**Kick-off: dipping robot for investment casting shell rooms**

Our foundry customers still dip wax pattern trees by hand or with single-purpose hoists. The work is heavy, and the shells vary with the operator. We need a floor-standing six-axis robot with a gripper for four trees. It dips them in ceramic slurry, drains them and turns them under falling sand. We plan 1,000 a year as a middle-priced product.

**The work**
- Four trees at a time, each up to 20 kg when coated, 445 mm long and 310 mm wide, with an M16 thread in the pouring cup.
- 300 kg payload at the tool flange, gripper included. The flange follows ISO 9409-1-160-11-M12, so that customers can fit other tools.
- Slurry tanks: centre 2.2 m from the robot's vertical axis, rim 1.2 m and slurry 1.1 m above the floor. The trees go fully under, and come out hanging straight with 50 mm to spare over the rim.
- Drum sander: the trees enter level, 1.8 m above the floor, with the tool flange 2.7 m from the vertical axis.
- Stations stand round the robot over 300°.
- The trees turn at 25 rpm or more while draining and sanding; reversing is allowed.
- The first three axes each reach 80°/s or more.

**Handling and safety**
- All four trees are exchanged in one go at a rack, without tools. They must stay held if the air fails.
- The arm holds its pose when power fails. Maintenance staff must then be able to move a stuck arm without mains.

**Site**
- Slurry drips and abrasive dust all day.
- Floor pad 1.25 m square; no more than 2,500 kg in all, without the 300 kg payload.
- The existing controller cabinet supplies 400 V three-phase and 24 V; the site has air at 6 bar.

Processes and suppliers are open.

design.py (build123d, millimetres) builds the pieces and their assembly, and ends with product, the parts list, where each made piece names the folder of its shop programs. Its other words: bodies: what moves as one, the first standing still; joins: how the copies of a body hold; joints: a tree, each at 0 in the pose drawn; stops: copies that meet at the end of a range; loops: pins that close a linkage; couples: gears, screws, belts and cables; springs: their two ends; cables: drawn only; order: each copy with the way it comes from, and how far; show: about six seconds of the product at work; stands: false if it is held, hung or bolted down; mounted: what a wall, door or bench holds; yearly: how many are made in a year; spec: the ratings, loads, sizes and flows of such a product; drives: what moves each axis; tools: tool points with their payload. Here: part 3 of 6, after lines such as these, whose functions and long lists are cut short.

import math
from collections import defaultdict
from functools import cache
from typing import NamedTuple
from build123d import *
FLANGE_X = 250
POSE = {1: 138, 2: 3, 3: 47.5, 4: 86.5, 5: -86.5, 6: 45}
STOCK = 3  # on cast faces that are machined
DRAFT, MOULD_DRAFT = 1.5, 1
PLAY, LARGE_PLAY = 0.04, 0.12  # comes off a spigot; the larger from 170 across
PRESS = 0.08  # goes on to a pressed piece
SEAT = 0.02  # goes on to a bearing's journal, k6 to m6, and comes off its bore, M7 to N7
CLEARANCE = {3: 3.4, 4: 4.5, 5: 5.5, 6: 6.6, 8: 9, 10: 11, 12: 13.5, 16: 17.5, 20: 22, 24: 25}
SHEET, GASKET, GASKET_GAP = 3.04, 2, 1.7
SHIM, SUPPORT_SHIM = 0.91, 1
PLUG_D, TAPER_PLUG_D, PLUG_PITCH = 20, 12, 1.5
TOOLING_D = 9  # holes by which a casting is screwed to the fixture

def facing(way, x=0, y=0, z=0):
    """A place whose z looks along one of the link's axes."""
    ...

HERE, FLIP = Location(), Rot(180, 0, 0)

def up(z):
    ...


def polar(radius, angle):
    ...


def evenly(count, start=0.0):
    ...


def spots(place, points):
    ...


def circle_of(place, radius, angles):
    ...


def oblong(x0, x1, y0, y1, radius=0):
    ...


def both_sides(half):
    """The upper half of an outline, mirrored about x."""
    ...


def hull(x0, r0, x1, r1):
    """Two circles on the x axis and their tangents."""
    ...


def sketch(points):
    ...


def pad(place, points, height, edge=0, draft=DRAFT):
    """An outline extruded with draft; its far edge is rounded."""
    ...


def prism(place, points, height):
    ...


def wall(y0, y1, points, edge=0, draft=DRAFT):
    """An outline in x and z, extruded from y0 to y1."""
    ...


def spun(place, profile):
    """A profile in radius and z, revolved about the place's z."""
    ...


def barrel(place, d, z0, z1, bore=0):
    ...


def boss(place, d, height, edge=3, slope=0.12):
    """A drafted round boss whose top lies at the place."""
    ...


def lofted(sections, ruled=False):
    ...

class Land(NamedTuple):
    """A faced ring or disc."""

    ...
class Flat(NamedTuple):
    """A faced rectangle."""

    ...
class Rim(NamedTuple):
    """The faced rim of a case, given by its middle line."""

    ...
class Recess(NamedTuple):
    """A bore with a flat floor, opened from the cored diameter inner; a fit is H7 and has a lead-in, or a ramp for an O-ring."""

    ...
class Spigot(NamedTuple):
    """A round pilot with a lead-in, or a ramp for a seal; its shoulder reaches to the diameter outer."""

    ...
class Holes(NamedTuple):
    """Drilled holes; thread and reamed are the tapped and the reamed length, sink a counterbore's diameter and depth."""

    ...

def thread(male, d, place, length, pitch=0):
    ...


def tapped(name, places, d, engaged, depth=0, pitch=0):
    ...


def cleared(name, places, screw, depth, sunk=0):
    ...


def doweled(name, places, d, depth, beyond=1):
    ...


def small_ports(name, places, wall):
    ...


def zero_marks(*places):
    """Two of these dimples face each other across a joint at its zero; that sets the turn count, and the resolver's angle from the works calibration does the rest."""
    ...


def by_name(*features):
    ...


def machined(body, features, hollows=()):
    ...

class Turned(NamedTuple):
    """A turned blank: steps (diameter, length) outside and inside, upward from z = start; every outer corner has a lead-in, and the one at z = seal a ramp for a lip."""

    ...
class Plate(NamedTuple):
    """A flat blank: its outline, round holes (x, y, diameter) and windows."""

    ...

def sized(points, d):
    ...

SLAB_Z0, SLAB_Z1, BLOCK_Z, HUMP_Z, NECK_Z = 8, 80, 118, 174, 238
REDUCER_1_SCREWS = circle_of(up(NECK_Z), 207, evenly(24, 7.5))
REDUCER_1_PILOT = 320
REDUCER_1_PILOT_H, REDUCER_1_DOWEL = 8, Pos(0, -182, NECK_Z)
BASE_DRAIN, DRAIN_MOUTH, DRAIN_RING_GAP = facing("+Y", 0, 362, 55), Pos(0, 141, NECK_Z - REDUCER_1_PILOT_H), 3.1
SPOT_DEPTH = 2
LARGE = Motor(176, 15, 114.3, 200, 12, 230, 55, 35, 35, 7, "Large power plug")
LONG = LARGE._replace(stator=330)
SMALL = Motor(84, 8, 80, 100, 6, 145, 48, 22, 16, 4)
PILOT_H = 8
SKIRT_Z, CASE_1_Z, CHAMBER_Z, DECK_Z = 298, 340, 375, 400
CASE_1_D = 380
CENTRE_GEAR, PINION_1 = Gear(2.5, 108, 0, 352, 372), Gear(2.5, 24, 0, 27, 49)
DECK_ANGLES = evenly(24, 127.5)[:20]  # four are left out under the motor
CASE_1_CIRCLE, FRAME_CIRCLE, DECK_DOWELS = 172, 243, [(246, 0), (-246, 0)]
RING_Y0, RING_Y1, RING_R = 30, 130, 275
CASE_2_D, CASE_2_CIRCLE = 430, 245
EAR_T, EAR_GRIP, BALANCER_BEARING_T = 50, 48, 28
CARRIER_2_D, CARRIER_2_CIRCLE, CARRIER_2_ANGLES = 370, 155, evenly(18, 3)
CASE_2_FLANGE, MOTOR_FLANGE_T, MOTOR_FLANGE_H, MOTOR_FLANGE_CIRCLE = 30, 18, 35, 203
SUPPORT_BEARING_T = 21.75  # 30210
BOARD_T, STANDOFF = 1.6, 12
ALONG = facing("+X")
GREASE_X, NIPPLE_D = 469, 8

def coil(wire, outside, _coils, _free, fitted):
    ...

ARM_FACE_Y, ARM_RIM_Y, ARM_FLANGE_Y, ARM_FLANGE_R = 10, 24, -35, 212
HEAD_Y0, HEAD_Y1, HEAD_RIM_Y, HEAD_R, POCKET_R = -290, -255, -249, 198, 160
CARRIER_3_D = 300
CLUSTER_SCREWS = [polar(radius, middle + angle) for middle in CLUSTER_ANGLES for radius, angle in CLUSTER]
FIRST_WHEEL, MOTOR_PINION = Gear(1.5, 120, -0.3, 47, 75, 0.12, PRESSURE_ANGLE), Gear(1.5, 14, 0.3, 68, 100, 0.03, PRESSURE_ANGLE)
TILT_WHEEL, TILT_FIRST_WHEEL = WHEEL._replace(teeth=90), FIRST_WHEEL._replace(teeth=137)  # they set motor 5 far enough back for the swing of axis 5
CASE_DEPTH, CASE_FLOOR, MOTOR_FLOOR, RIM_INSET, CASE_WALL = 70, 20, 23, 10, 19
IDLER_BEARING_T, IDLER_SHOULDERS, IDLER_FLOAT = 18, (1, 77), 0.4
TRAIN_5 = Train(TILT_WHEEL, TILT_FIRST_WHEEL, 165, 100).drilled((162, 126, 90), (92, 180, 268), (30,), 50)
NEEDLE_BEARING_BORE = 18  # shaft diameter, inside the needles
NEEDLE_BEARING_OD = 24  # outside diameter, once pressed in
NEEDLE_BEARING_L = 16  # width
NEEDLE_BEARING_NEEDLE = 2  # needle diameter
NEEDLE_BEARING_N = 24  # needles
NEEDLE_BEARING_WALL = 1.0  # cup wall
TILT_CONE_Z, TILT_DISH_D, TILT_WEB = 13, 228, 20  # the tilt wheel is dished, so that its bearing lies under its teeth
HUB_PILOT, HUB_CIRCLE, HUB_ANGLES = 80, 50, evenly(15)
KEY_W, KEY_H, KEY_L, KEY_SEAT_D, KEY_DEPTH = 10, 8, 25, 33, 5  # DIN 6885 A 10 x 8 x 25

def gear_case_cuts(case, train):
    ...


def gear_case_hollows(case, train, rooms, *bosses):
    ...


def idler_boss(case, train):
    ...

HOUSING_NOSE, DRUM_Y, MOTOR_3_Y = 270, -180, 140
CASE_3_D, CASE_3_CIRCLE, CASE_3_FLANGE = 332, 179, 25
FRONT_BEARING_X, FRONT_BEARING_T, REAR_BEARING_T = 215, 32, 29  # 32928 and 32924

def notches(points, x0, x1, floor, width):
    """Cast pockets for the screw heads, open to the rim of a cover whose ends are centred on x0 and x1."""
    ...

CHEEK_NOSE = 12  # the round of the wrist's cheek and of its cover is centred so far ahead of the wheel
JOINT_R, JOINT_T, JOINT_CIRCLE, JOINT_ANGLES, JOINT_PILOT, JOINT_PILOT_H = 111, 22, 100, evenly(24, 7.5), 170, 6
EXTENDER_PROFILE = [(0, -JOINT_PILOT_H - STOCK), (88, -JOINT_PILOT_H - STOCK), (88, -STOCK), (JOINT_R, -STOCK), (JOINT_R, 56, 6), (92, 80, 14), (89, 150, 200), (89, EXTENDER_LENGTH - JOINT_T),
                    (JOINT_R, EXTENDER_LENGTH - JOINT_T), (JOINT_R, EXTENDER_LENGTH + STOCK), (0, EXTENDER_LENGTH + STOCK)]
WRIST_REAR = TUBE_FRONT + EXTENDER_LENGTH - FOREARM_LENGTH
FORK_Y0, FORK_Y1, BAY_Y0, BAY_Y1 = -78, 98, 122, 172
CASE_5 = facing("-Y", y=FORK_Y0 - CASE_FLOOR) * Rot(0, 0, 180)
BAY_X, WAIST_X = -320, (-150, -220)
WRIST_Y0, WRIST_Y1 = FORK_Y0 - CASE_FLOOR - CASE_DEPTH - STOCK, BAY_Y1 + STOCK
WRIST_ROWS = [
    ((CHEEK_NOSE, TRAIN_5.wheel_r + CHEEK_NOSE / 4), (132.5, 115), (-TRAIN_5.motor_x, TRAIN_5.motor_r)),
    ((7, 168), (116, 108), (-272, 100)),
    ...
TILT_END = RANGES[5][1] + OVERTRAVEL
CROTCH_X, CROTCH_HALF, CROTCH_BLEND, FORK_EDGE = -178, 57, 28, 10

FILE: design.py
CROTCH = both_sides([(240, CROTCH_HALF + 170), (CROTCH_X + 170 / math.tan(math.radians(TILT_END)), CROTCH_HALF + 170), (CROTCH_X, CROTCH_HALF, 40)])
WRIST_NECK, NECK_BLEND = [*EXTENDER_PROFILE[:4], (JOINT_R, 26, 30), (101, 70, 200), (88, 150), (0, 150)], 12
TILT_NECK_R, BUFFER_H = 73, 15
BAY_OUTSIDE, BAY_RIM, BAY_ROOM = hull(BAY_X, 106, 0, 102), hull(BAY_X, 97, 0, 95), hull(BAY_X, 89, 0, 88)
BAY_FACE = facing("+Y", y=BAY_Y1)
BAY_SCREWS = both_sides([polar(95, 30), (0, 95), (-105, 95.7), (-210, 96.4), (BAY_X, 97), (BAY_X - 84, 48.5)])
TILT_BEARING_D, TILT_BEARING_T, TILT_CUP_T, TILT_BOSS_D = 165, 29, 23, 190  # two 32924 back to back; the peak torque puts 32 kN on one, a ninth of its static rating
WHEEL_CUP, TRUNNION_CUP = CASE_5 * up(TILT_CONE_Z - TILT_BEARING_T), facing("+Y", y=FORK_Y1 + 12)
# The trunnion's bearing runs in grease between two seals. A nipple feeds its small end, and the old grease leaves its large end by a plug opposite
TRUNNION_BORE_L, GREASE_SEAL_D, SEAL_CORE_D = 42, 140, 144
GREASE_INLET, GREASE_OUTLET = facing("-Z", 0, TRUNNION_CUP.position.Y - 2.5, -104), Pos(0, TRUNNION_CUP.position.Y + TILT_CUP_T + 3.5, 108)
CHEEK_BOSS = Pos(-120, 150, 108)
GRIP_X = -362
GRIP_SEAT, GRIP_SCREWS = facing("+Y", GRIP_X, BAY_Y0), [(-7, 56), (7, -56)]
HOLDER_SEAT, HOLDER_SCREWS = facing("+Y", -104, BAY_Y0), [(-26, -51), (-26, -71)]
WRIST_PORTS = both_sides([(-50, 104)])
WRIST_BUFFERS = [Rot(turn, 0, 0) * Rot(0, TILT_END, 0) * Pos(138, 0, -TILT_NECK_R - BUFFER_H) for turn in (0, 180)]  # the tilt housing's neck meets them

WRIST_CUTS = by_name(
    Holes("tooling holes", spots(CASE_5, WRIST_PORTS), TOOLING_D, 26),
    *gear_case_cuts(CASE_5, TRAIN_5),
    Flat("gear motor face", CASE_5 * TRAIN_5.motor_seat * FLIP, 152, 152),
    Rim("cover face", CASE_5 * up(CASE_DEPTH), TRAIN_5.outline(RIM_INSET, CHEEK_NOSE / 2)),
    Rim("bay face", BAY_FACE, BAY_RIM),
    *[feature for name, cup, bore, lip in (("wheel", WHEEL_CUP, TILT_CUP_T, 13), ("trunnion", TRUNNION_CUP, TRUNNION_BORE_L, 17)) for feature in (
        Recess(f"{name} bearing seat", cup * up(bore), TILT_BEARING_D - SEAT, bore, SEAL_CORE_D),
        Recess(f"{name} seal seat", cup, SEAL_CORE_D + 2 * STOCK, lip, SEAL_CORE_D))],
    tapped("grease inlet", [GREASE_INLET], NIPPLE_D, 6, pitch=1),
    tapped("grease outlet", [GREASE_OUTLET], TAPER_PLUG_D, 10, pitch=PLUG_PITCH),
    Holes("grease ways", [GREASE_INLET, GREASE_OUTLET], 3, 30),
    tapped("hose clip thread", [CHEEK_BOSS], 8, 6),
    tapped("grip screws", spots(GRIP_SEAT, GRIP_SCREWS), 6, 10),
    tapped("holder screws", spots(HOLDER_SEAT, HOLDER_SCREWS), 6, 10),
    zero_marks(facing("+X", 102, FORK_Y1 + 14)),
    tapped("bay screws", spots(BAY_FACE, BAY_SCREWS), 6, 12),
    Land("rear face", facing("-X", WRIST_REAR - JOINT_PILOT_H), 220, 90),
    Spigot("extender pilot", facing("-X", WRIST_REAR - JOINT_PILOT_H), JOINT_PILOT - LARGE_PLAY, JOINT_PILOT_H, 230),
    tapped("extender screws", circle_of(facing("-X", WRIST_REAR), JOINT_CIRCLE, JOINT_ANGLES), 12, 18),
    tapped("buffers", WRIST_BUFFERS, 6, 8),
    tapped("equipment threads", [Pos(-272, -4, 100), Pos(-230, -4, 95.5)], 10, 7),
    small_ports("oil ports", spots(CASE_5 * up(-CASE_FLOOR) * FLIP, WRIST_PORTS), CASE_FLOOR),
)


def wrist_section(y, nose, waist, tail):
    """Two arcs and the flanks that flow from one to the other."""
    (nose_x, nose_r), (tail_x, tail_r) = nose, tail
    leans = [math.degrees(math.atan2(rise, run)) for rise, run in ((nose_r - waist[0], nose_x - WAIST_X[0]), (waist[1] - tail_r, WAIST_X[1] - tail_x))]
    start, end = [Vector(x, 0) + Vector(polar(r, 90 + lean)) for (x, r), lean in zip((nose, tail), leans)]
    with BuildSketch(Plane.XZ.offset(-y)) as section:
        with BuildLine():
            flank = Edge.make_spline([start, *map(Vector, WAIST_X, waist), end], [Vector(polar(1, 180 + lean)) for lean in leans], parameters=[0, 130, 200, 285])
            add([flank, flank.mirror(Plane.XZ)])
            ThreePointArc(start, (nose_x + nose_r, 0), (start.X, -start.Y))
            ThreePointArc(end, (tail_x - tail_r, 0), (end.X, -end.Y))
        make_face()
    return section.sketch.face()


@cache
def wrist_housing_skin():
    with BuildPart() as fork:
        add(wall(FORK_Y1, FORK_Y0, CROTCH, draft=0))
        fillet(fork.faces().filter_by(Plane.XZ).edges().filter_by_position(Axis.X, -400, CROTCH_X + 1), CROTCH_BLEND)
    sections = [wrist_section(WRIST_Y0 + (WRIST_Y1 - WRIST_Y0) * k / (len(WRIST_ROWS) - 1), *row) for k, row in enumerate(WRIST_ROWS)]
    nose, heel = [(WRIST_BUFFERS[0] * Pos(x, 0)).position for x in (-13, 13)]
    with BuildPart() as wrist:
        loft(sections)
        add(fork.part, mode=Mode.SUBTRACT)
        fillet(wrist.edges(Select.NEW), FORK_EDGE)
        add(spun(facing("+X", WRIST_REAR) * Rot(0, 0, 45), WRIST_NECK))
        fillet(wrist.edges(Select.NEW), NECK_BLEND)
        add([boss(facing("+Y", y=FORK_Y0 + 8), 168, 12), boss(facing("-Y", y=FORK_Y1 - 4), 168, 8)])
        add([boss(GREASE_INLET, 14, 14, 1, 0.04), boss(GREASE_OUTLET, 26, 14, 2), boss(CHEEK_BOSS, 38, 10)])
        add(idler_boss(CASE_5, TRAIN_5))
        add(wall(12, -12, both_sides([(nose.X, -nose.Z, 3), (heel.X, -heel.Z, 3), (CROTCH_X - 8, -heel.Z)]), draft=0))  # both buffers stand on this rib
        add([boss(place, 26, 10, 1) for place in WRIST_CUTS["equipment threads"].places])
    return wrist.part


@cache
def wrist_housing_hollows():
    with BuildPart() as bay:
        add(prism(facing("+Y", y=BAY_Y0), BAY_ROOM, 80))
        add([barrel(TRUNNION_CUP, TILT_BOSS_D, 0, TILT_CUP_T), barrel(TRUNNION_CUP, TILT_BOSS_D - 10, 0, TRUNNION_BORE_L)], mode=Mode.SUBTRACT)
    full, narrow = TRAIN_5.outline(CASE_WALL), TRAIN_5._replace(wheel_r=115).outline(CASE_WALL)
    rooms = [lofted([(CASE_5, narrow), (CASE_5 * up(40), full), (CASE_5 * up(CASE_DEPTH + 20), full)], ruled=True), barrel(CASE_5, TILT_WHEEL.tip_d + 14, 0, 42)]
    return [
        *gear_case_hollows(CASE_5, TRAIN_5, rooms, barrel(WHEEL_CUP, TILT_BOSS_D, 0, TILT_CUP_T)),
        bay.part,
        prism(CASE_5 * TRAIN_5.motor_seat * FLIP * up(STOCK), oblong(-78, 78, -78, 78, 33), 210),
        barrel(facing("+X", WRIST_REAR), 140, -40, 110),
        prism(facing("+Y"), oblong(-388, -320, -42, 42, 20), 140),
        barrel(CASE_5, SEAL_CORE_D, -40, 10),
        barrel(TRUNNION_CUP, SEAL_CORE_D, -23, TRUNNION_BORE_L + 3),
    ]


def make_wrist_housing():
    return machined(wrist_housing_skin(), WRIST_CUTS, wrist_housing_hollows())


# Two equal halves grip the four cables where they enter the bay, so that the twist of axis 4 stays out of the plugs
GRIP_H, GRIP_W, GRIP_WALL, GRIP_GAP, GRIP_BOLTS = 16, 14, 3.5, 0.4, (-42, 42)
GRIP_WAYS = {"resolver 6": (-27, 7), "power 6": (-11, 10), "power 5": (11, 10), "resolver 5": (27, 7)}  # place along the grip, diameter
GRIP_CUTS = by_name(
    cleared("bolts", [facing("-X", -GRIP_GAP - GRIP_WALL, y, 10) for y in GRIP_BOLTS], 4, GRIP_WALL),
    cleared("screw", spots(up(GRIP_WALL), GRIP_SCREWS[:1]), 6, GRIP_WALL),
)


def grip_jaw():
    """What lies in front of the gripping face."""
    return joined([prism(HERE, oblong(-GRIP_GAP, 60, -90, 90), GRIP_H), *[barrel(Pos(0, y), d, 0, GRIP_H) for y, d in GRIP_WAYS.values()]])


def make_cable_grip():
    with BuildPart() as grip:
        add(pad(HERE, oblong(-GRIP_W, 5, -49, 64, 3), GRIP_WALL, draft=MOULD_DRAFT))
        add(pad(HERE, oblong(-GRIP_GAP - GRIP_WALL - 0.1, 5, -48, 48), GRIP_H, draft=MOULD_DRAFT))
        add([boss(Pos(0, y, GRIP_H), d + 6, GRIP_H, 0, 0.018) for y, d in GRIP_WAYS.values()])
    return machined(grip.part, GRIP_CUTS, [grip_jaw()])


# The leads of motor 6 end in two sockets, which this bent holder lifts over the bay's rim, where a hand reaches them
HOLDER_T, HOLDER_BEND = SHEET, 3
HOLDER_RISE = HOLDER_T + HOLDER_BEND
HOLDER_SOCKETS = {"Power": facing("-X", 0, -62, 62), "Signal": facing("-X", 0, -24, 62)}
HOLDER_FOOT = [(-HOLDER_BEND, -42), (-35, -42, 5), (-35, -79, 5), (-HOLDER_BEND, -79)]
HOLDER_WEB = [(-42, HOLDER_RISE), (-42, 47, 8), (-8, 47, 8), (-8, 78, 8), (-79, 78, 12), (-79, HOLDER_RISE)]  # y, z


def socket_holes():
    return [(place.position.Y, place.position.Z, SOCKETS[f"{kind} plug"][1] + 0.4) for kind, place in HOLDER_SOCKETS.items()]


def make_socket_holder():
    with BuildPart() as holder:
        add(Plate(HOLDER_FOOT, HOLDER_T, sized(HOLDER_SCREWS, CLEARANCE[6])).solid())
        revolve(holder.faces().sort_by(Axis.X)[-1], Axis((-HOLDER_BEND, 0, HOLDER_RISE), (0, -1, 0)), 90)
        add(facing("+X") * Plate(HOLDER_WEB, HOLDER_T, socket_holes()).solid())
    return holder.part


BAY_GASKET = Plate(BAY_OUTSIDE, GASKET, sized(BAY_SCREWS, CLEARANCE[6]), [BAY_ROOM])


def make_bay_gasket():
    return BAY_GASKET.solid()


CABLE_COVER_H, CABLE_COVER_GRIP = 36, 12
GUIDE_SEAT, GUIDE_STEM, GUIDE_ENGAGED = Pos(-141, -86, CABLE_COVER_H), 120, 16  # an eye on a stem holds the gripper's hoses off the wrist
COVER_CLIP = Pos(-262, 87, CABLE_COVER_H)
CABLE_COVER_CUTS = by_name(
    Rim("joint face", FLIP, BAY_RIM),
    cleared("screws", spots(up(CABLE_COVER_GRIP + SPOT_DEPTH), BAY_SCREWS), 6, CABLE_COVER_GRIP + SPOT_DEPTH, SPOT_DEPTH),
    tapped("guide stem", [GUIDE_SEAT], 8, GUIDE_ENGAGED),
    tapped("clip screw", [COVER_CLIP], 6, 11),
)


@cache
def cable_cover_skin():
    with BuildPart() as cover:
        add(pad(up(-STOCK), BAY_OUTSIDE, CABLE_COVER_H + STOCK, edge=8, draft=3))
        add(pad(up(-STOCK - 1), hull(BAY_X, 86, 0, 82), CABLE_COVER_H - 3, edge=6, draft=3), mode=Mode.SUBTRACT)
        add([boss(place * up(-26) * FLIP, 14, 21, 2, 0.04) for place in (GUIDE_SEAT, COVER_CLIP)])
        add(notches(BAY_SCREWS, BAY_X, 0, CABLE_COVER_GRIP + SPOT_DEPTH, 14), mode=Mode.SUBTRACT)
    return cover.part


def make_cable_cover():
    return machined(cable_cover_skin(), CABLE_COVER_CUTS)


TILT_Y0, TILT_Y1, TILT_FACE, MOTOR_6_X = -68, 92, 190, 165
CASE_6_D, CASE_6_CIRCLE, CASE_6_FLANGE, CARRIER_6_D, CARRIER_6_X = 150, 86, 15, 136, 226
TILT_NOSE_R = 94
STAY_SEAT, STAY_SCREWS = facing("+Y", 178, 116), [(0, -20), (0, 20)]  # for the air ring's stay
STAY_PAD_X, STAY_PAD_Y = 10, 29  # half its length and width
TILT_NOSE = [(0, 0), (TILT_NECK_R, 0), (TILT_NECK_R, 158, 8), (TILT_NOSE_R, 173, 3), (TILT_NOSE_R, TILT_FACE + STOCK), (0, TILT_FACE + STOCK)]
TILT_ROOM = [(0, -56), (36, -56, 5), (41, -42), (61, -36, 6), (62, 230), (0, 230)]
TRUNNION_ANGLES = evenly(6)
TILT_CUTS = by_name(
    Land("reducer face", facing("+X", TILT_FACE), 230, 100),
    Recess("reducer pilot", facing("+X", TILT_FACE), CASE_6_D, 19, 122),
    tapped("reducer screws", circle_of(facing("+X", TILT_FACE), CASE_6_CIRCLE, evenly(16)), 8, 10),
    Land("wheel face", facing("-Y", y=TILT_Y0), 180),
    Recess("wheel pilot", facing("-Y", y=TILT_Y0), HUB_PILOT, 5),
    tapped("wheel screws", circle_of(Rot(0, 180 - POSE[5], 0) * facing("-Y", y=TILT_Y0), HUB_CIRCLE, HUB_ANGLES), 10, 23),
    Land("trunnion face", facing("+Y", y=TILT_Y1), 180, 50),
    Recess("trunnion pilot", facing("+Y", y=TILT_Y1), HUB_PILOT, 5, 66),
    tapped("trunnion screws", circle_of(facing("+Y", y=TILT_Y1), HUB_CIRCLE, TRUNNION_ANGLES), 10, 15),
    zero_marks(facing("+X", 77.5, TILT_Y1 - 8), Pos(TILT_FACE - 7, 0, TILT_NOSE_R)),
    Land("stay seat", STAY_SEAT, 80),
    tapped("stay screws", spots(STAY_SEAT, STAY_SCREWS), 8, 12),
)
TRUNNION_L = TRUNNION_CUP.position.Y + TILT_BEARING_T - TILT_Y1
TRUNNION_BLANK = Turned([(HUB_PILOT - PLAY, 4), (120 + SEAT, TRUNNION_L + SHIM), (GREASE_SEAL_D, 14 - SHIM)], [(66, TRUNNION_L + 18)], -4, seal=TRUNNION_L + 14)
TRUNNION_CUTS = by_name(cleared("screws", circle_of(up(TRUNNION_BLANK.end), HUB_CIRCLE, TRUNNION_ANGLES), 10, TRUNNION_BLANK.end, 26))
SETTING_SHIM = Plate(oblong(-65, 65, -65, 65, 65), SHIM, [(0, 0, 120.4)])  # for the bearings of axes 4 and 5


@cache
def tilt_housing_skin():
    with BuildPart() as housing:
        add(spun(ALONG * Rot(0, 0, 90), TILT_NOSE))
        add(prism(facing("-Y", y=TILT_Y0 - STOCK), oblong(-20, 140, -50, 50), 10), mode=Mode.SUBTRACT)
        add(spun(facing("+Y") * Rot(0, 0, 180), [(0, TILT_Y0 - STOCK), (78, TILT_Y0 - STOCK), (81, 0), (77, TILT_Y1 + STOCK), (0, TILT_Y1 + STOCK)]))
        add(pad(STAY_SEAT * up(-42), oblong(-STAY_PAD_X - 1, STAY_PAD_X + 1, -STAY_PAD_Y - 1, STAY_PAD_Y + 1, 6), 42 + STOCK))
    return housing.part


@cache
def tilt_housing_hollows():
    with BuildPart() as room:
        add(spun(ALONG * Rot(0, 0, 90), TILT_ROOM))
        add(prism(facing("-Y", y=-45), oblong(-70, 75, -70, 70), 30), mode=Mode.SUBTRACT)
        add(barrel(facing("-Y"), 124, 0, 45))  # behind the wheel's screws
    return [room.part, barrel(facing("+Y"), 66, 20, 130)]


def make_tilt_housing():
    return machined(tilt_housing_skin(), TILT_CUTS, tilt_housing_hollows())


def make_setting_shim():
    return SETTING_SHIM.solid()


def make_trunnion():
    return machined(TRUNNION_BLANK.solid(), TRUNNION_CUTS)


# ================================================================ turning disc and gripper; z = 0 is the tool flange, ISO 9409-1-160-11-M12
TOOL_CIRCLE, TOOL_PILOT, TOOL_ANGLES = 80, 100, evenly(12, 90)[1:]
TOOL_DOWEL = Pos(0, TOOL_CIRCLE)
DISC_CIRCLE, DISC_ANGLES, DISC_DOWELS = 38, evenly(10), [(58, 0)]  # the pilot centres it and one dowel clocks it; ten M12 carry 2.9 kNm by friction, against a peak of 1.6
DISC_D = 224
DISC_BLANK = Turned([(2 * TILT_NOSE_R, 8), (DISC_D, 24)], [(CARRIER_6_D, 8), (20, 18), (TOOL_PILOT, 6)], -32)
DISC_CUTS = by_name(
    cleared("screws", circle_of(up(-6), DISC_CIRCLE, DISC_ANGLES), 12, 18, 11.5),
    doweled("carrier dowels", spots(facing("-Z", z=CARRIER_6_X - FLANGE_X), DISC_DOWELS), 10, 9, 3),
    zero_marks(facing("+Y", 0, DISC_D / 2, -16)),
    tapped("tool screws", circle_of(HERE, TOOL_CIRCLE, TOOL_ANGLES), 12, 18),
    doweled("dowel", [TOOL_DOWEL], 12, 15),
)
ADAPTER_T, HUB_T, CROSS_Z, HEAD_T = 40, 25, 418, 20
SHANK_D, SHANK_WALL, SOCKET_D, SOCKET_DEPTH = 101.6, 6.35, 120, 10  # its welds see a range of 30 MPa as axis 6 turns the rated trees
# The cross with its shank is a hanger, which is changed whole with its four trees. The shank slides over the hub's nose, and a bolt in the nose locks it.
# Air at 6 bar draws the bolt with 420 N and shoots it with 610; a spring keeps it shot when the air fails
NOSE_D, NOSE_L, LOCK_Z, LOCK_TURN, LOCK_STROKE = SHANK_D - 2 * SHANK_WALL - 0.5, 130, 80, 15, 10
LOCK = facing("+X", z=LOCK_Z)  # its z runs along the bolt, from the hub's axis
BOLT_D, LOCK_BORE, LOCK_CAP_D, LOCK_BACK, LOCK_FRONT, LOCK_POCKET = 20, 36, 40, -30, 24, 3
LOCK_SPRING = (2, 20, 8, 60, 41)  # it gives 64 to 98 N
LOCK_BOLT_BLANK = Turned([(LOCK_BORE - 0.1, 10), (26, 6), (BOLT_D - 0.06, 28)], [(21, LOCK_POCKET), (0, 44 - LOCK_POCKET)], LOCK_FRONT - 16)
LOCK_CAP_BLANK = Turned([(LOCK_CAP_D + PRESS, 9), (26, LOCK_BOLT_BLANK.start - LOCK_STROKE - LOCK_BACK)], [(0, 9), (21, LOCK_BOLT_BLANK.start - LOCK_STROKE - LOCK_BACK)], LOCK_BACK - 9)
AIR_CORD, AIR_GROOVE_W, AIR_GROOVE_DEPTH = 2.5, 3.15, 2.1
BOLT_RINGS = {LOCK_BORE: LOCK_FRONT - 11, BOLT_D: LOCK_FRONT + 14}  # the bore in which each O-ring runs, and its place
# The air reaches the turning hub through a bronze ring that stands still on the adapter: two channels between three O-rings
ADAPTER_D, ADAPTER_FLOOR, AIR_WAY_D, AIR_WAY_R = 184, ADAPTER_T - 5.2, 7.5, 21
ADAPTER_RINGS, AIR_CHANNELS, CHANNEL_W, CHANNEL_DEPTH = (4, 19, 34), {LOCK_TURN: 11.5, LOCK_TURN + 180: 26.5}, 6, 1.5
AIR_WAYS = [polar(AIR_WAY_R, angle) for angle in AIR_CHANNELS]
ADAPTER_BLANK = Turned([(TOOL_PILOT - PLAY, 5), (ADAPTER_D - LARGE_PLAY, ADAPTER_T)], [(0, ADAPTER_FLOOR + 5), (TOOL_PILOT, ADAPTER_T - ADAPTER_FLOOR)], -5)
ADAPTER_CUTS = by_name(
    cleared("screws", circle_of(FLIP, TOOL_CIRCLE, [-angle for angle in TOOL_ANGLES]), 12, ADAPTER_T),
    doweled("dowel", [TOOL_DOWEL * FLIP], 12, 15, 3),
    Holes("air outlets", spots(up(ADAPTER_FLOOR), AIR_WAYS), 5, 24, sink=(13, 1.8)),
    Holes("air ways", [Rot(0, 0, angle) * facing("+X", ADAPTER_D / 2, 0, z) for angle, z in AIR_CHANNELS.items()], AIR_WAY_D, ADAPTER_D / 2 - AIR_WAY_R + 3),
)
AIR_RING_D, AIR_RING_FLOAT = 206, 0.2
AIR_RING_BLANK = Turned([(AIR_RING_D, ADAPTER_T - 2 * AIR_RING_FLOAT)], [(ADAPTER_D, ADAPTER_T - 2 * AIR_RING_FLOAT)], AIR_RING_FLOAT)
RING_SLOT_L, RING_SLOT_W, RING_SLOT_DEPTH = 32, 20, 6  # for the stay's tongue
RING_SLOT = facing("+X", AIR_RING_D / 2 - RING_SLOT_DEPTH, 0, ADAPTER_T / 2)
AIR_RING_CUTS = by_name(
    tapped("ports", [Rot(0, 0, angle) * facing("+X", AIR_RING_D / 2, 0, z) for angle, z in zip((-14, 14), AIR_CHANNELS.values())], 5, 5, 11),
)
# The stay is bent down to the ring, and its tongue in the slot holds the ring against the drag of the three O-rings
STAY_T, STAY_BEND, STAY_HALF, TONGUE_HALF = 4.76, 5, 17, RING_SLOT_W / 2 - 0.1
STAY_REACH = FLANGE_X + RING_SLOT.position.Z - STAY_SEAT.position.X - STAY_T / 2  # to the inner face of its tongue
STAY_DROP = STAY_SEAT.position.Y - RING_SLOT.position.X - 1
STAY_FOOT = both_sides([(STAY_REACH - STAY_BEND, STAY_HALF), (64, STAY_HALF, 20), (STAY_PAD_X, STAY_PAD_Y, 20), (-STAY_PAD_X, STAY_PAD_Y, 6)])
STAY_TONGUE = both_sides([(STAY_DROP, TONGUE_HALF, 1), (STAY_DROP - 7, TONGUE_HALF, 2), (STAY_BEND + 3, STAY_HALF, 2), (STAY_BEND, STAY_HALF)])  # down from the seat, and across
HUB_SHOULDER = HUB_T + 25
HUB_BLANK = Turned([(TOOL_PILOT - PLAY, 5), (190, HUB_T), (SOCKET_D, HUB_SHOULDER - HUB_T), (NOSE_D, NOSE_L)], [(0, HUB_SHOULDER + NOSE_L - 65), (68, 70)], -5, seal=HUB_SHOULDER + NOSE_L)
HUB_CUTS = by_name(
    cleared("screws", circle_of(up(HUB_T), TOOL_CIRCLE, [angle - LOCK_TURN for angle in TOOL_ANGLES]), 12, HUB_T, 13),
    Recess("cap seat", LOCK * FLIP * up(NOSE_D / 2), LOCK_CAP_D, NOSE_D / 2 + LOCK_BACK),
    Recess("cylinder", LOCK * up(LOCK_BACK) * FLIP, LOCK_BORE, LOCK_FRONT - LOCK_BACK),
    doweled("bolt guide", [LOCK * up(LOCK_FRONT) * FLIP], BOLT_D, 22),
    Holes("air ways", [place * FLIP for place in spots(up(HUB_BLANK.start) * Rot(0, 0, -LOCK_TURN), AIR_WAYS)], AIR_WAY_D, 70),
)
HEAD_SCREWS, HEAD_PILOT = [polar(72, angle) for angle in evenly(4)], 30
HEAD_BLANK = Turned([(SOCKET_D, 15), (170, HEAD_T), (HEAD_PILOT - 0.3, 8)], [(SHANK_D + 0.3, SOCKET_DEPTH), (16, 33)], -HEAD_T - 15)
HEAD_CUTS = by_name(tapped("screws", spots(HERE, HEAD_SCREWS), 12, HEAD_T))
SHANK_Z = ADAPTER_T + HUB_SHOULDER
SHANK_CUTS = by_name(Holes("lock hole", [up(-HUB_SHOULDER) * LOCK * up(SHANK_D / 2)], BOLT_D + 0.5, 10))
SHANK_LENGTH = CROSS_Z + HEAD_BLANK.start + SOCKET_DEPTH - SHANK_Z
CROSS_T, CROSS_R, CROSS_HALF, SLOT_FROM, SLOT_TO, SLOT_HALF = 15.88, 282, 35, 110, 268, 8.5


def quartered(points):
    """An outline's corners in each of the four quarters."""
    return [[(x * c - y * s, x * s + y * c, radius) for x, y, radius in points] for c, s in ((1, 0), (0, 1), (-1, 0), (0, -1))]


CROSS = Plate(sum(quartered([(CROSS_R, -CROSS_HALF, 4), (CROSS_R, CROSS_HALF, 4), (CROSS_HALF, CROSS_HALF, 40)]), []), CROSS_T,
              [(0, 0, HEAD_PILOT), *sized(HEAD_SCREWS, CLEARANCE[12])], quartered(oblong(SLOT_FROM, SLOT_TO, -SLOT_HALF, SLOT_HALF, SLOT_HALF)))
CROSS_CUTS = by_name(Holes("tooling holes", circle_of(up(CROSS_T), 40, (0, 180)), TOOLING_D, CROSS_T + 1))
STEM_D, STEM_LENGTH, STEM_THREAD, STEM_STUD = 31.75, 158, 16, 40
HOLDER_DISC = Plate(oblong(-98, 98, -98, 98, 98), 6.35, [(0, 0, 16.5)])
TREES = [(245, 180, 48), (180, 90, -29), (215, 0, 42), (215, 270, -23)]  # radius in the slot, arm of the cross, twist; in the order in which they are unscrewed


def make_turning_disc():
    return machined(DISC_BLANK.solid(), DISC_CUTS)


def ring_groove(bore, z):
    """For an O-ring that seals in this bore."""
    return barrel(up(z), bore + 1, -AIR_GROOVE_W / 2, AIR_GROOVE_W / 2, bore - 2 * AIR_GROOVE_DEPTH)


def make_adapter():
    return machined(ADAPTER_BLANK.solid(), ADAPTER_CUTS, [ring_groove(ADAPTER_D, z) for z in ADAPTER_RINGS])


def make_air_ring():
    channels = [barrel(up(z), ADAPTER_D + 2 * CHANNEL_DEPTH, -CHANNEL_W / 2, CHANNEL_W / 2) for z in AIR_CHANNELS.values()]
    slot = prism(RING_SLOT, oblong(-RING_SLOT_W / 2, RING_SLOT_W / 2, -RING_SLOT_L / 2, RING_SLOT_L / 2, RING_SLOT_W / 2), RING_SLOT_DEPTH + 1)
    return machined(AIR_RING_BLANK.solid(), AIR_RING_CUTS, [*channels, slot])

def make_ring_stay():
    with BuildPart() as stay:
        add(Plate(STAY_FOOT, STAY_T, sized(STAY_SCREWS, CLEARANCE[8])).solid())
        revolve(stay.faces().sort_by(Axis.X)[-1], Axis((STAY_REACH - STAY_BEND, 0, -STAY_BEND), (0, 1, 0)), 90)
        add(prism(Pos(STAY_REACH, 0) * Rot(0, 90, 0), STAY_TONGUE, STAY_T))
    return stay.part


def make_gripper_hub():
    return machined(HUB_BLANK.solid(), HUB_CUTS)


def make_lock_bolt():
    return machined(LOCK_BOLT_BLANK.solid(), {}, [ring_groove(*ring) for ring in BOLT_RINGS.items()])


def make_lock_spring():
    return coil(*LOCK_SPRING)


def make_lock_cap():
    return machined(LOCK_CAP_BLANK.solid(), {})


def make_gripper_shank():
    return machined(barrel(HERE, SHANK_D, 0, SHANK_LENGTH, SHANK_D - 2 * SHANK_WALL), SHANK_CUTS)


def make_gripper_head():
    return machined(HEAD_BLANK.solid(), HEAD_CUTS)


def make_carrier_cross():
    return machined(CROSS.solid(), CROSS_CUTS)


STEM_NECK, STEM_FLATS = 12, 2 * SLOT_HALF - 0.4  # the flats key it in the slot
STEM_BLANK = Turned([(STEM_THREAD, STEM_STUD - STEM_NECK), (STEM_D, STEM_NECK + STEM_LENGTH), (STEM_THREAD, STEM_STUD)], start=-STEM_STUD)
RELIEF_D, RELIEF_W = 13, 4.15


def make_holder_stem():
    with BuildPart() as stem:
        add(STEM_BLANK.solid())
        add([barrel(up(z), STEM_THREAD + 1, 0, RELIEF_W, RELIEF_D) for z in (-STEM_NECK - RELIEF_W, STEM_LENGTH)], mode=Mode.SUBTRACT)
        with BuildSketch():
            with GridLocations(0, STEM_FLATS + STEM_D, 1, 2):
                Rectangle(STEM_D, STEM_D)
        extrude(amount=-STEM_NECK, mode=Mode.SUBTRACT)
    return stem.part


def make_holder_disc():
    return HOLDER_DISC.solid()


RUNG_PITCH, RUNG_W, RUNG_T, TREE_LENGTH, FOOT_BAR_X, FOOT_BAR_L = 66, 44, 38, 435, 76, 140


def make_pattern_tree():
    """The work: a pouring cup, an arched runner, five rungs and an end bar with two feet."""
    half = 2 * RUNG_PITCH + RUNG_W / 2
    with BuildPart() as tree:
        with BuildSketch(Plane.XZ):
            add(sketch([(-half, 150, 30), (0, 85, 200), (half, 150, 30), (half, TREE_LENGTH - 6, 20), (-half, TREE_LENGTH - 6, 20)]))
            for k in (-1.5, -0.5, 0.5, 1.5):
                gap = (RUNG_PITCH - RUNG_W) / 2
                add(sketch(oblong(k * RUNG_PITCH - gap, k * RUNG_PITCH + gap, 140 + 22 * abs(k), TREE_LENGTH - 42, 8)), mode=Mode.SUBTRACT)
        extrude(amount=RUNG_T / 2, both=True)
        fillet(tree.faces().filter_by(Plane.XZ).edges(), 12)
        add(spun(HERE, [(STEM_THREAD / 2, 10), (16, 10), (16, 0), (90, 0), (90, 12, 5), (78, 18, 5), (66, 70, 40), (34, 118, 20), (0, 122), (0, 40), (STEM_THREAD / 2, 40)]))
        for x in (-FOOT_BAR_X, FOOT_BAR_X):
            add(spun(facing("+Y", x, 0, TREE_LENGTH - 17), [(0, -FOOT_BAR_L / 2), (18, -FOOT_BAR_L / 2, 13), (27, 0, 200), (18, FOOT_BAR_L / 2, 13), (0, FOOT_BAR_L / 2)]))
    return tree.part


# ================================================================ standard fasteners
CAP_HEAD = {3: (5.5, 2.5), 4: (7, 3), 5: (8.5, 4), 6: (10, 5), 8: (13, 6), 10: (16, 8), 12: (18, 10), 16: (24, 14)}  # ISO 4762: head, key
BUTTON_HEAD = {4: (7.6, 2.5), 6: (10.5, 4), 10: (17.5, 6)}  # ISO 7380: head, key
HEXAGON = {4: (7, 2.8, 3.2, 2.2), 6: (10, 4, 5.2, 3.2), 8: (13, 5.3, 6.8, 4), 16: (24, 10, 14.8, 8), 20: (30, 12.5, 18, 10), 24: (36, 15, 21.5, 12)}  # across flats, bolt head, nut, thin nut
WASHER = {12: (13, 24, 2.5), 16: (17, 30, 3), 20: (21, 37, 3), 24: (25, 44, 4)}  # ISO 7089


def hexagon(flats, z0, z1):
    with BuildPart() as body:
        with BuildSketch(Plane.XY.offset(z0)):
            RegularPolygon(flats / 2, 6, major_radius=False)
        extrude(amount=z1 - z0)
    return body.part


def joined(solids, hollows=()):
    with BuildPart() as body:
        add(solids)
        for hollow in hollows:
            add(hollow, mode=Mode.SUBTRACT)
    return body.part


def shank(d, length):
    return [(0, -length), (d / 2 - 0.6, -length), (d / 2, 0.6 - length), (d / 2, 0)]


def make_cap_screw(d, length):
    head, key = CAP_HEAD[d]
    return joined(spun(HERE, [*shank(d, length), (head / 2, 0), (head / 2, 0.9 * d), (head / 2 - 0.09 * d, d), (0, d)]), [hexagon(key, 0.45 * d, d)])


def make_button_screw(d, length):
    head, key = BUTTON_HEAD[d]
    return joined(spun(HERE, [*shank(d, length), (head / 2, 0), (head / 2, 0.08 * d), (0.72 * d, 0.4 * d, 0.6 * d), (0.4 * d, 0.55 * d), (0, 0.55 * d)]), [hexagon(key, 0.2 * d, d)])


def make_hexagon_bolt(d, length):
    return joined([spun(HERE, [*shank(d, length), (0, 0)]), hexagon(HEXAGON[d][0], 0, HEXAGON[d][1])])


def make_stud(d, length):
    return joined(spun(HERE, [*shank(d, length), (0, 0)]))


def make_set_screw(d, length):
    return joined(make_stud(d, length), [hexagon(d / 2, -d / 2, 0)])


def make_nut(d):
    return joined(hexagon(HEXAGON[d][0], 0, HEXAGON[d][2]), [barrel(HERE, d, 0, d)])


def make_lock_nut(d):
    return joined(hexagon(HEXAGON[d][0], 0, HEXAGON[d][3]), [barrel(HERE, d, 0, d)])


def make_washer(d):
    return joined(barrel(HERE, WASHER[d][1], 0, WASHER[d][2], WASHER[d][0]))


def make_dowel(d, length):
    return joined(spun(HERE, [(0, 0), (0.4 * d, 0), (d / 2, 0.1 * d), (d / 2, length - 0.1 * d), (0.4 * d, length), (0, length)]))


def make_diamond_pin(d, length, pressed):
    """Its shank is ground to s6, which is tight in every H7 hole; its head is a slip fit, and is relieved to two lands that look along y."""
    shank, head = (d + {8: 0.028, 10: 0.028, 12: 0.034, 20: 0.042}[d]) / 2, d / 2 - 0.012
    with BuildPart() as pin:
        add(spun(HERE, [(0, 0), (0.4 * d, 0), (shank, 0.1 * d), (shank, pressed), (head, pressed), (head, length - 0.1 * d), (0.4 * d, length), (0, length)]))
        with BuildSketch(Plane.XY.offset(pressed)):
            Circle(d)
            Polygon((0.4 * d, 0), (0, 0.65 * d), (-0.4 * d, 0), (0, -0.65 * d), mode=Mode.SUBTRACT)
        extrude(amount=length, mode=Mode.SUBTRACT)
    return pin.part


def make_parallel_key():
    with BuildPart() as key:
        with BuildSketch():
            SlotOverall(KEY_L, KEY_W, rotation=90)
        extrude(amount=KEY_H)
    return key.part


def make_standoff():
    return joined(hexagon(5.5, 0, STANDOFF), [barrel(HERE, 3, 0, STANDOFF)])


def make_oil_plug():  # DIN 906 M20 x 1.5, which seals in its thread; drawn without its taper
    return joined(make_stud(PLUG_D, 10), [hexagon(10, -5, 0)])


def make_taper_plug():  # DIN 906 M12 x 1.5, drawn without its taper
    return joined(make_stud(TAPER_PLUG_D, 10), [hexagon(6, -5, 0)])


def make_shim_ring(d, outside, thickness):  # DIN 988, in the middle of its tolerances D12 and d12
    return joined(barrel(HERE, outside - 0.2, 0, thickness, d + 0.2))


# ================================================================ bearings and seals
# Kind, number, bore, outside diameter, width, grams. A taper bearing's outer ring has its back on z = 0.
BEARINGS = {
    "Support bearing": ("taper roller", "30210", 50, 90, SUPPORT_BEARING_T, 540),
    "Balancer bearing": ("sealed spherical roller", "BS2-2210-2RS", 50, 90, BALANCER_BEARING_T, 700),
    "Front tube bearing": ("taper roller", "32928", 140, 190, FRONT_BEARING_T, 2550),
    "Rear tube bearing": ("taper roller", "32924", 120, 165, REAR_BEARING_T, 1800),
    "Idler bearing": ("cylindrical roller", "NJ 2205 E", 25, 52, IDLER_BEARING_T, 170),
    "Tilt bearing": ("taper roller", "32924", 120, TILT_BEARING_D, TILT_BEARING_T, 1800),
}


# Widths of the inner and outer ring, corner radius, roller diameter, rollers, angles of raceway and rollers, the cones' apex, and from there to the rollers.
TAPERS = {
    "Support bearing": (20, 17, 1.5, 9.4, 20, 15.996, 14.12, -127.99, 143.474),
    "Front tube bearing": (31, 25, 1.5, 11.8, 36, 13.5, 12.6, -356, 380),
    "Rear tube bearing": (28, 23, 1.5, 10.6, 34, 13, 12.1, -316, 337),
}
TAPERS["Tilt bearing"] = TAPERS["Rear tube bearing"]
ON_END = (Align.CENTER, Align.CENTER, Align.MIN)


def make_cup(name):
    _, width, corner, _, _, angle, _, apex, _ = TAPERS[name]
    slope = math.tan(math.radians(angle))
    with BuildPart() as ring:
        Cylinder(BEARINGS[name][3] / 2, width, align=ON_END)
        fillet(ring.edges().filter_by(GeomType.CIRCLE).sort_by(Axis.Z)[0], corner)
        Cone(0.04 - apex * slope, 0.04 + (width - apex) * slope, width, align=ON_END, mode=Mode.SUBTRACT)
    return ring.part


def make_cone(name):
    """With its rollers and cage."""
    _, _, bore, outside, total, _ = BEARINGS[name]
    width, _, corner, roller, count, angle, lean, apex, reach = TAPERS[name]
    half = math.radians(angle - lean)
    slope, long = math.tan(math.radians(lean) - half), 0.68 * width
    low, high = total - 0.87 * width, total - 0.19 * width
    r_low, r_high = (low - apex) * slope + 0.05, (high - apex) * slope + 0.05
    cage, flare = (bore + outside) / 4 + 0.2 * roller, 0.41 * width * math.tan(math.radians(lean))
    with BuildPart() as ring:
        with Locations((0, 0, (low + high) / 2)):
            Cone(cage - flare, cage + flare, 0.82 * width)
            Cone(cage - flare - 0.12 * roller, cage + flare - 0.12 * roller, 0.82 * width, mode=Mode.SUBTRACT)
        with Locations(*[Rot(0, 0, turn) * up(apex) * Rot(0, lean, 0) * up(reach) for turn in evenly(count)]):
            Cone((reach - long / 2) * math.tan(half), (reach + long / 2) * math.tan(half), long)
        with BuildSketch(Plane.XZ):
            Polygon((bore / 2, total - width), (r_low + 0.12 * roller, total - width), (r_low + 0.12 * roller, low), (r_low, low), (r_high, high),
                    (r_high + 0.35 * roller, high), (r_high + 0.35 * roller, total), (bore / 2, total), align=None)
        revolve(axis=Axis.Z)
        fillet(ring.edges().filter_by(GeomType.CIRCLE).group_by(Axis.Z)[-1].sort_by(SortBy.RADIUS)[0], corner)
    return ring.part


NJ_INNER_RACE, NJ_OUTER_RACE, NJ_INNER_RIB, NJ_OUTER_RIB, NJ_RIB_W, NJ_ROLLERS = 31.5, 46.5, 34, 43.3, 3, 13


def make_idler_outer_ring():
    """With its two ribs and the rollers between them."""
    _, _, _, outside, width, _ = BEARINGS["Idler bearing"]
    with BuildPart() as ring:
        add(barrel(HERE, outside, 0, width, NJ_OUTER_RIB))
        chamfer(ring.edges().filter_by(GeomType.CIRCLE).group_by(SortBy.RADIUS)[-1], 0.6)
        add(barrel(HERE, NJ_OUTER_RACE - 0.1, NJ_RIB_W, width - NJ_RIB_W), mode=Mode.SUBTRACT)
        with Locations(up(NJ_RIB_W)), PolarLocations((NJ_OUTER_RACE + NJ_INNER_RACE) / 4 + 0.02, NJ_ROLLERS):
            Cylinder((NJ_OUTER_RACE - NJ_INNER_RACE) / 4, width - 2 * NJ_RIB_W, align=ON_END)
    return ring.part


def make_idler_inner_ring():
    """One rib, and a lead-in for the rollers at the other end."""
    _, _, bore, _, width, _ = BEARINGS["Idler bearing"]
    return joined(Turned([(NJ_INNER_RACE, width - NJ_RIB_W + 0.05), (NJ_INNER_RIB, NJ_RIB_W - 0.05)], [(bore, width)]).solid())


def make_needle_bearing_cup():
    with BuildPart() as cup:
        Cylinder(NEEDLE_BEARING_OD / 2, NEEDLE_BEARING_L)
        fillet(cup.edges().filter_by(GeomType.CIRCLE), 0.8 * NEEDLE_BEARING_WALL)  # drawn and rolled over
        Cylinder(NEEDLE_BEARING_OD / 2 - NEEDLE_BEARING_WALL, NEEDLE_BEARING_L - 2 * NEEDLE_BEARING_WALL, mode=Mode.SUBTRACT)
        Cylinder(NEEDLE_BEARING_BORE / 2 + 0.2 * NEEDLE_BEARING_NEEDLE, NEEDLE_BEARING_L, mode=Mode.SUBTRACT)  # the lips keep the cage in
    return Pos(0, 0, NEEDLE_BEARING_L / 2) * cup.part


def make_needle_bearing_needles():
    middle, room = (NEEDLE_BEARING_BORE + NEEDLE_BEARING_NEEDLE) / 2, NEEDLE_BEARING_L - 2 * NEEDLE_BEARING_WALL
    with BuildPart() as needles:
        Cylinder(middle + 0.25 * NEEDLE_BEARING_NEEDLE, room - 0.2)  # the cage
        Cylinder(middle - 0.2 * NEEDLE_BEARING_NEEDLE, room, mode=Mode.SUBTRACT)
        with PolarLocations(middle, NEEDLE_BEARING_N):
            Cylinder(NEEDLE_BEARING_NEEDLE / 2 - 0.01, room - 0.4 * NEEDLE_BEARING_NEEDLE - 0.6)
    return Pos(0, 0, NEEDLE_BEARING_L / 2) * needles.part


def raceway(name):
    _, _, bore, outside, width, _ = BEARINGS[name]
    side, middle = [bore / 2 + (outside - bore) / 2 * share for share in (0.55, 0.85)]
    return [(side, 0), (side, 0.25 * width), (middle, 0.5 * width), (side, 0.75 * width), (side, width)]


def make_outer_ring(name):
    r, width = BEARINGS[name][3] / 2, BEARINGS[name][4]
    return joined(spun(HERE, [(r - 0.6, 0), (r, 0.6), (r, width - 0.6), (r - 0.6, width), *raceway(name)[::-1]]))


def make_inner_ring(name):
    """With the rollers, which the seals hide."""
    r, width = BEARINGS[name][2] / 2, BEARINGS[name][4]
    return joined(spun(HERE, [*[(x - 0.05, z) for x, z in raceway(name)], (r + 0.6, width), (r, width - 0.6), (r, 0.6), (r + 0.6, 0)]))


def make_shaft_seal(d, outside, width):
    r, room = d / 2, (outside - d) / 2
    case = [(0.93, 0), (1, 0.1), (1, 0.9), (0.93, 1), (0.72, 1), (0.72, 0.28)]
    lip = [(0.3, 0.28), (0.36, 0.8), (0.25, 0.95), (0, 0.72), (0.2, 0.28), (0.22, 0)]
    return joined(spun(HERE, [(r + a * room, b * width) for a, b in case] + [(r + a * width, b * width) for a, b in lip]))


# The outer joints of axes 4 and 5 work over slurry and under sand. Their seals' lips run in grease on the seal's own sleeve, whose flange throws the dirt off.
# The case's rim and the sleeve's bore are coated with ribbed rubber, 0.5 tight in their seats; both are drawn as fitted
CASSETTES = {120: (150, 12, 230), 160: (190, 14, 340)}  # by the shaft: outside diameter, width of the case, grams
CASSETTE_STEP, CASSETTE_SHEET = 2, 1.2  # the sleeve stands out of the case; z = 0 is the oil side


def make_cassette_case(d):
    outside, width, _ = CASSETTES[d]
    track, rim, flange = d / 2 + CASSETTE_SHEET, outside / 2, width + CASSETTE_STEP - CASSETTE_SHEET
    shell = [(rim - 0.6, 0), (rim, 0.6), (rim, width - 0.6), (rim - 0.6, width), (rim - 2.5, width), (rim - 2.5, 3)]
    lips = [(7, 3), (7, width - 4), (9.5, flange), (5, width - 3.5), (0, width - 1), (3, width - 5), (3, 5), (0, 2), (2.5, 0)]
    return joined(spun(HERE, shell + [(track + rise, z) for rise, z in lips]))


def make_cassette_sleeve(d):
    outside, width, _ = CASSETTES[d]
    length = width + CASSETTE_STEP
    return joined([barrel(HERE, d + 2 * CASSETTE_SHEET, 0, length, d), barrel(HERE, outside - 1, length - CASSETTE_SHEET, length, d)])


def make_o_ring(bore, cord):
    with BuildPart() as ring:
        Torus((bore + cord) / 2, cord / 2)
    return ring.part


def groove(r, z, cord):
    """An O-ring's groove in a pilot of radius r, running upward."""
    floor, half = r - 0.8 * cord, 0.68 * cord
    return [(r, z - half), (floor, z - half), (floor, z + half), (r, z + half)]


# ================================================================ servo motors: z = 0 is the flange, the shaft points up, the sockets look along x
SOCKETS = {"Large power plug": (-24, 40, 80), "Power plug": (-13, 23, 44), "Signal plug": (16, 17, 40)}  # place across the motor, thread, the plug's length
SOCKET_H, PLUG_GAP = 10, 2
MOTOR_RING, COVER_RING = 2.5, 1.5
# The small motor's leads leave a low block toward its tail, so that they go ahead of it down the tilt housing's bore, which clears the block by 3.
LEAD_BLOCK_H, LEAD_BLOCK_W, LEAD_BLOCK_L = 14, 28, 24
LEAD_MOUTHS = [facing("-Z", (SMALL.side + LEAD_BLOCK_H) / 2, side * LEAD_BLOCK_W / 4, -SMALL.stator) for side in (-1, 1)]


def motor_section(motor):
    half, notch = motor.side / 2, 0.75 * motor.screw + 4
    corner = motor.circle / math.sqrt(8) - notch
    return sum(quartered([(half, -corner, 3), (half, corner, 3), (corner, corner, notch - 1)]), [])


def flange_holes(motor):
    return cleared("flange", motor.screws(HERE), motor.screw, motor.flange)


def motor_back(motor):
    return facing("-Z", z=-motor.stator - motor.brake)


def back_holes(motor):
    return tapped("cover", motor.cover_holes(motor_back(motor)), 5, 7)


def socket(motor, plug):
    return facing("+X", motor.side / 2, SOCKETS[plug][0], -motor.stator - motor.brake / 2)


def plugs_of(motor):
    return motor.power_plug, "Signal plug"


def plug_thread(male, plug, place, length):
    d = SOCKETS[plug][1]
    return thread(male, d, place, length, 1.5 if d > 30 else 1)


def cover_ring_bore(motor):
    return motor.side - 31


def make_stator(motor):
    half, r = motor.side / 2, (motor.pilot - PLAY) / 2
    with BuildPart() as stator:
        extrude(sketch(oblong(-half, half, -half, half, 0.13 * motor.side)), motor.flange, dir=(0, 0, -1))
        add(prism(up(-motor.stator), motor_section(motor), motor.stator - motor.flange))
        add(spun(HERE, [(0, 0), (r, 0), *groove(r, PILOT_H / 2, MOTOR_RING), (r, PILOT_H - 0.5), (r - 0.5, PILOT_H), (0, PILOT_H)]))
        add([barrel(HERE, motor.shaft + 0.1, -motor.stator, PILOT_H), *flange_holes(motor).solids()], mode=Mode.SUBTRACT)
        add(barrel(HERE, half + 2, 14 - motor.stator, -24), mode=Mode.SUBTRACT)
        if motor == SMALL:
            add(prism(up(-motor.stator), oblong(half - 4, half + LEAD_BLOCK_H, -LEAD_BLOCK_W / 2, LEAD_BLOCK_W / 2, 3), LEAD_BLOCK_L))
    return stator.part


def make_brake(motor):
    with BuildPart() as brake:
        add(prism(up(-motor.stator - motor.brake), motor_section(motor), motor.brake))
        if motor != SMALL:
            add([barrel(socket(motor, plug), SOCKETS[plug][1], 0, SOCKET_H) for plug in plugs_of(motor)])
        add([barrel(motor_back(motor), motor.shaft + 0.1, -motor.brake, 0), *back_holes(motor).solids()], mode=Mode.SUBTRACT)
        add(barrel(motor_back(motor), 0.6 * motor.side + 2, -30, -22), mode=Mode.SUBTRACT)
        add(barrel(motor_back(motor), cover_ring_bore(motor) + 3.6, -0.8 * COVER_RING, 0, cover_ring_bore(motor) - 0.6), mode=Mode.SUBTRACT)
    return brake.part


def make_resolver(motor):
    return joined(barrel(motor_back(motor), motor.shaft + 21, 0, 15, motor.shaft + 1))


def shaft_key(motor):
    """Width, how far the key reaches from the axis, and the shaft's length; DIN 6885."""
    return (10, 20.5, 70) if motor in (LARGE, LONG) else (5, 10, 40)


def shaft_thread(motor):
    """DIN 332 D, for the screw that draws the input gear on."""
    return tapped("draw screw", [up(shaft_key(motor)[2])], *((5, 12) if motor == SMALL else (12, 24)))


def make_rotor(motor, pinion=None):
    width, reach, length = shaft_key(motor)
    with BuildPart() as rotor:
        add(barrel(HERE, motor.shaft, -motor.stator - motor.brake - 14, pinion.z0 if pinion else length))
        add([barrel(HERE, motor.side / 2, 15 - motor.stator, -25), barrel(motor_back(motor), 0.6 * motor.side, -29.8, -22.2)])  # magnets and brake disc
        add(pinion.solid() if pinion else prism(up(0.4 * length), oblong(0, reach, -width / 2, width / 2), 0.55 * length))
        if not pinion:
            add(shaft_thread(motor).solids(), mode=Mode.SUBTRACT)
        if pinion == MOTOR_PINION:
            add(Turned([(NEEDLE_BEARING_BORE, NEEDLE_BEARING_L + 4)], start=pinion.z1 - 1).solid())  # its hardened journal
    return rotor.part


# ================================================================ cycloidal reducers with their main bearings
ACROSS = facing("+Y")
REDUCER_1_FLANGE = 22
CASE_1_HOLES = tapped("housing", circle_of(up(CASE_1_Z), CASE_1_CIRCLE, DECK_ANGLES), 12, 19)
CASE_2_HOLES = tapped("motor flange", circle_of(ACROSS * up(RING_Y1 + CASE_2_FLANGE), MOTOR_FLANGE_CIRCLE, evenly(12, 15)), 8, 14)
CARRIER_2_HOLES = cleared("arm", circle_of(ACROSS * up(140), CARRIER_2_CIRCLE, CARRIER_2_ANGLES), 16, 130, 16)
CARRIER_3_HOLES = tapped("arm", spots(facing("-Y", y=HEAD_Y1), CLUSTER_SCREWS), 12, 22)
CASE_6_HOLES = tapped("motor", SMALL.screws(facing("-X", MOTOR_6_X)), 6, 8)
CARRIER_6_HOLES = tapped("disc", circle_of(up(CARRIER_6_X - FLANGE_X), DISC_CIRCLE, DISC_ANGLES), 12, 19)
CARRIER_6_DOWELS = doweled("dowels", spots(up(CARRIER_6_X - FLANGE_X), DISC_DOWELS), 10, 11)
CARRIER_1_HOLES = Holes("drain", [DRAIN_MOUTH * FLIP], 12, CASE_1_Z - DRAIN_MOUTH.position.Z), doweled("dowel", [REDUCER_1_DOWEL * FLIP], 8, 9)
CASE_RING, CASE_2_RING_Y, CASE_3_RING_Y = 4, 118, -170
INPUT_GEARS = {2: (LONG, 59, 20, 134.9, 75), 3: (LARGE, 49, 20, 359.9, 300), 6: (SMALL, 27, 11, 50, 16)}  # motor, diameter, both ends, length of the draw screw


def input_gear(axis):
    """In the motor's coordinates, with its bore, keyway and the hole for its draw screw."""
    motor, d, start, end, _ = INPUT_GEARS[axis]
    width, reach, length = shaft_key(motor)
    screw = shaft_thread(motor).d
    bores = [(motor.shaft, length - start), (CLEARANCE[screw], draw_seat(axis) - length), (CAP_HEAD[screw][0] + 2, end - draw_seat(axis))]
    return joined(Turned([(d, end - start)], bores, start).solid(), [prism(HERE, oblong(0, reach + 0.3, -width / 2, width / 2), length)])


def draw_seat(axis):
    motor, _, _, end, _ = INPUT_GEARS[axis]
    return round(end - shaft_thread(motor).d - 1)


def make_reducer_1_carrier():
    r, top = (REDUCER_1_PILOT - LARGE_PLAY) / 2, NECK_Z + REDUCER_1_FLANGE
    profile = [(55, 230), (r - 1, 230), (r, 231), (r, NECK_Z), (222, NECK_Z), (222, top), (150, top), (150, CASE_1_Z - 2), (55, CASE_1_Z - 2), (55, 325.1), (66, 325.1), (66, 309.9), (55, 309.9), (55, 248), (50, 248), (50, 244), (55, 244)]
    return machined(spun(HERE, profile), by_name(*CARRIER_1_HOLES, cleared("base", [place * up(REDUCER_1_FLANGE) for place in REDUCER_1_SCREWS], 12, REDUCER_1_FLANGE)))


def make_reducer_1_case():
    return machined(Turned([(CASE_1_D - LARGE_PLAY, 77)], [(300.2, 77)], CASE_1_Z - 77).solid(), by_name(CASE_1_HOLES))


def make_reducer_1_centre_gear():
    return joined([CENTRE_GEAR.solid(), barrel(HERE, 109.9, 248.1, CENTRE_GEAR.z0), barrel(HERE, 130, 310, 325)], [barrel(HERE, 96, 240, DECK_Z)])


def make_reducer_2_case():
    r, bore, back = (CASE_2_D - LARGE_PLAY) / 2, (CARRIER_2_D + 1) / 2, RING_Y1 + CASE_2_FLANGE
    profile = [(bore - 0.4, 40), (211, 40), (211, 104), (r, 108), *groove(r, CASE_2_RING_Y, CASE_RING), (r, RING_Y1), (270, RING_Y1), (270, back), (bore, back), (bore, 145), (bore - 0.4, 144)]
    return machined(spun(ACROSS, profile), by_name(CASE_2_HOLES, cleared("frame", circle_of(ACROSS * up(back), CASE_2_CIRCLE, evenly(24, 7.5)), 16, CASE_2_FLANGE)))


def make_reducer_2_carrier():
    return machined(ACROSS * Turned([(CARRIER_2_D - LARGE_PLAY, 130)], [(30, 50), (59.1, 80)], ARM_FACE_Y).solid(), by_name(CARRIER_2_HOLES))


def make_reducer_2_input_gear():
    return input_gear(2)


def make_reducer_3_case():
    r, front = (CASE_3_D - LARGE_PLAY) / 2, DRUM_Y - CASE_3_FLANGE
    profile = [(150.1, -240), (166, -240), (166, front), (192, front), (192, DRUM_Y), (r, DRUM_Y), *groove(r, CASE_3_RING_Y, CASE_RING), (r, -162), (162, -159), (162, -126), (150.1, -126)]
    return machined(spun(ACROSS, profile), by_name(cleared("housing", circle_of(facing("-Y", y=front), CASE_3_CIRCLE, evenly(24, 7.5)), 10, CASE_3_FLANGE)))


def make_reducer_3_carrier():
    return machined(ACROSS * Turned([(CARRIER_3_D - LARGE_PLAY, 115)], [(30, 35), (49.1, 80)], HEAD_Y1).solid(), by_name(CARRIER_3_HOLES))


def make_reducer_3_input_gear():
    return input_gear(3)


def make_reducer_6_case():
    r, front = (CASE_6_D - PLAY) / 2, TILT_FACE + CASE_6_FLANGE
    profile = [(SMALL.pilot / 2, MOTOR_6_X), (59, MOTOR_6_X), (59, 172), (r - 1, 172), (r, 173), (r, TILT_FACE), (TILT_NOSE_R, TILT_FACE), (TILT_NOSE_R, front), (78, front), (78, 216), (68.1, 216), (68.1, 180), (SMALL.pilot / 2, 180)]
    return machined(spun(ALONG, profile), by_name(CASE_6_HOLES, cleared("housing", circle_of(ALONG * up(front), CASE_6_CIRCLE, evenly(16)), 8, CASE_6_FLANGE)))
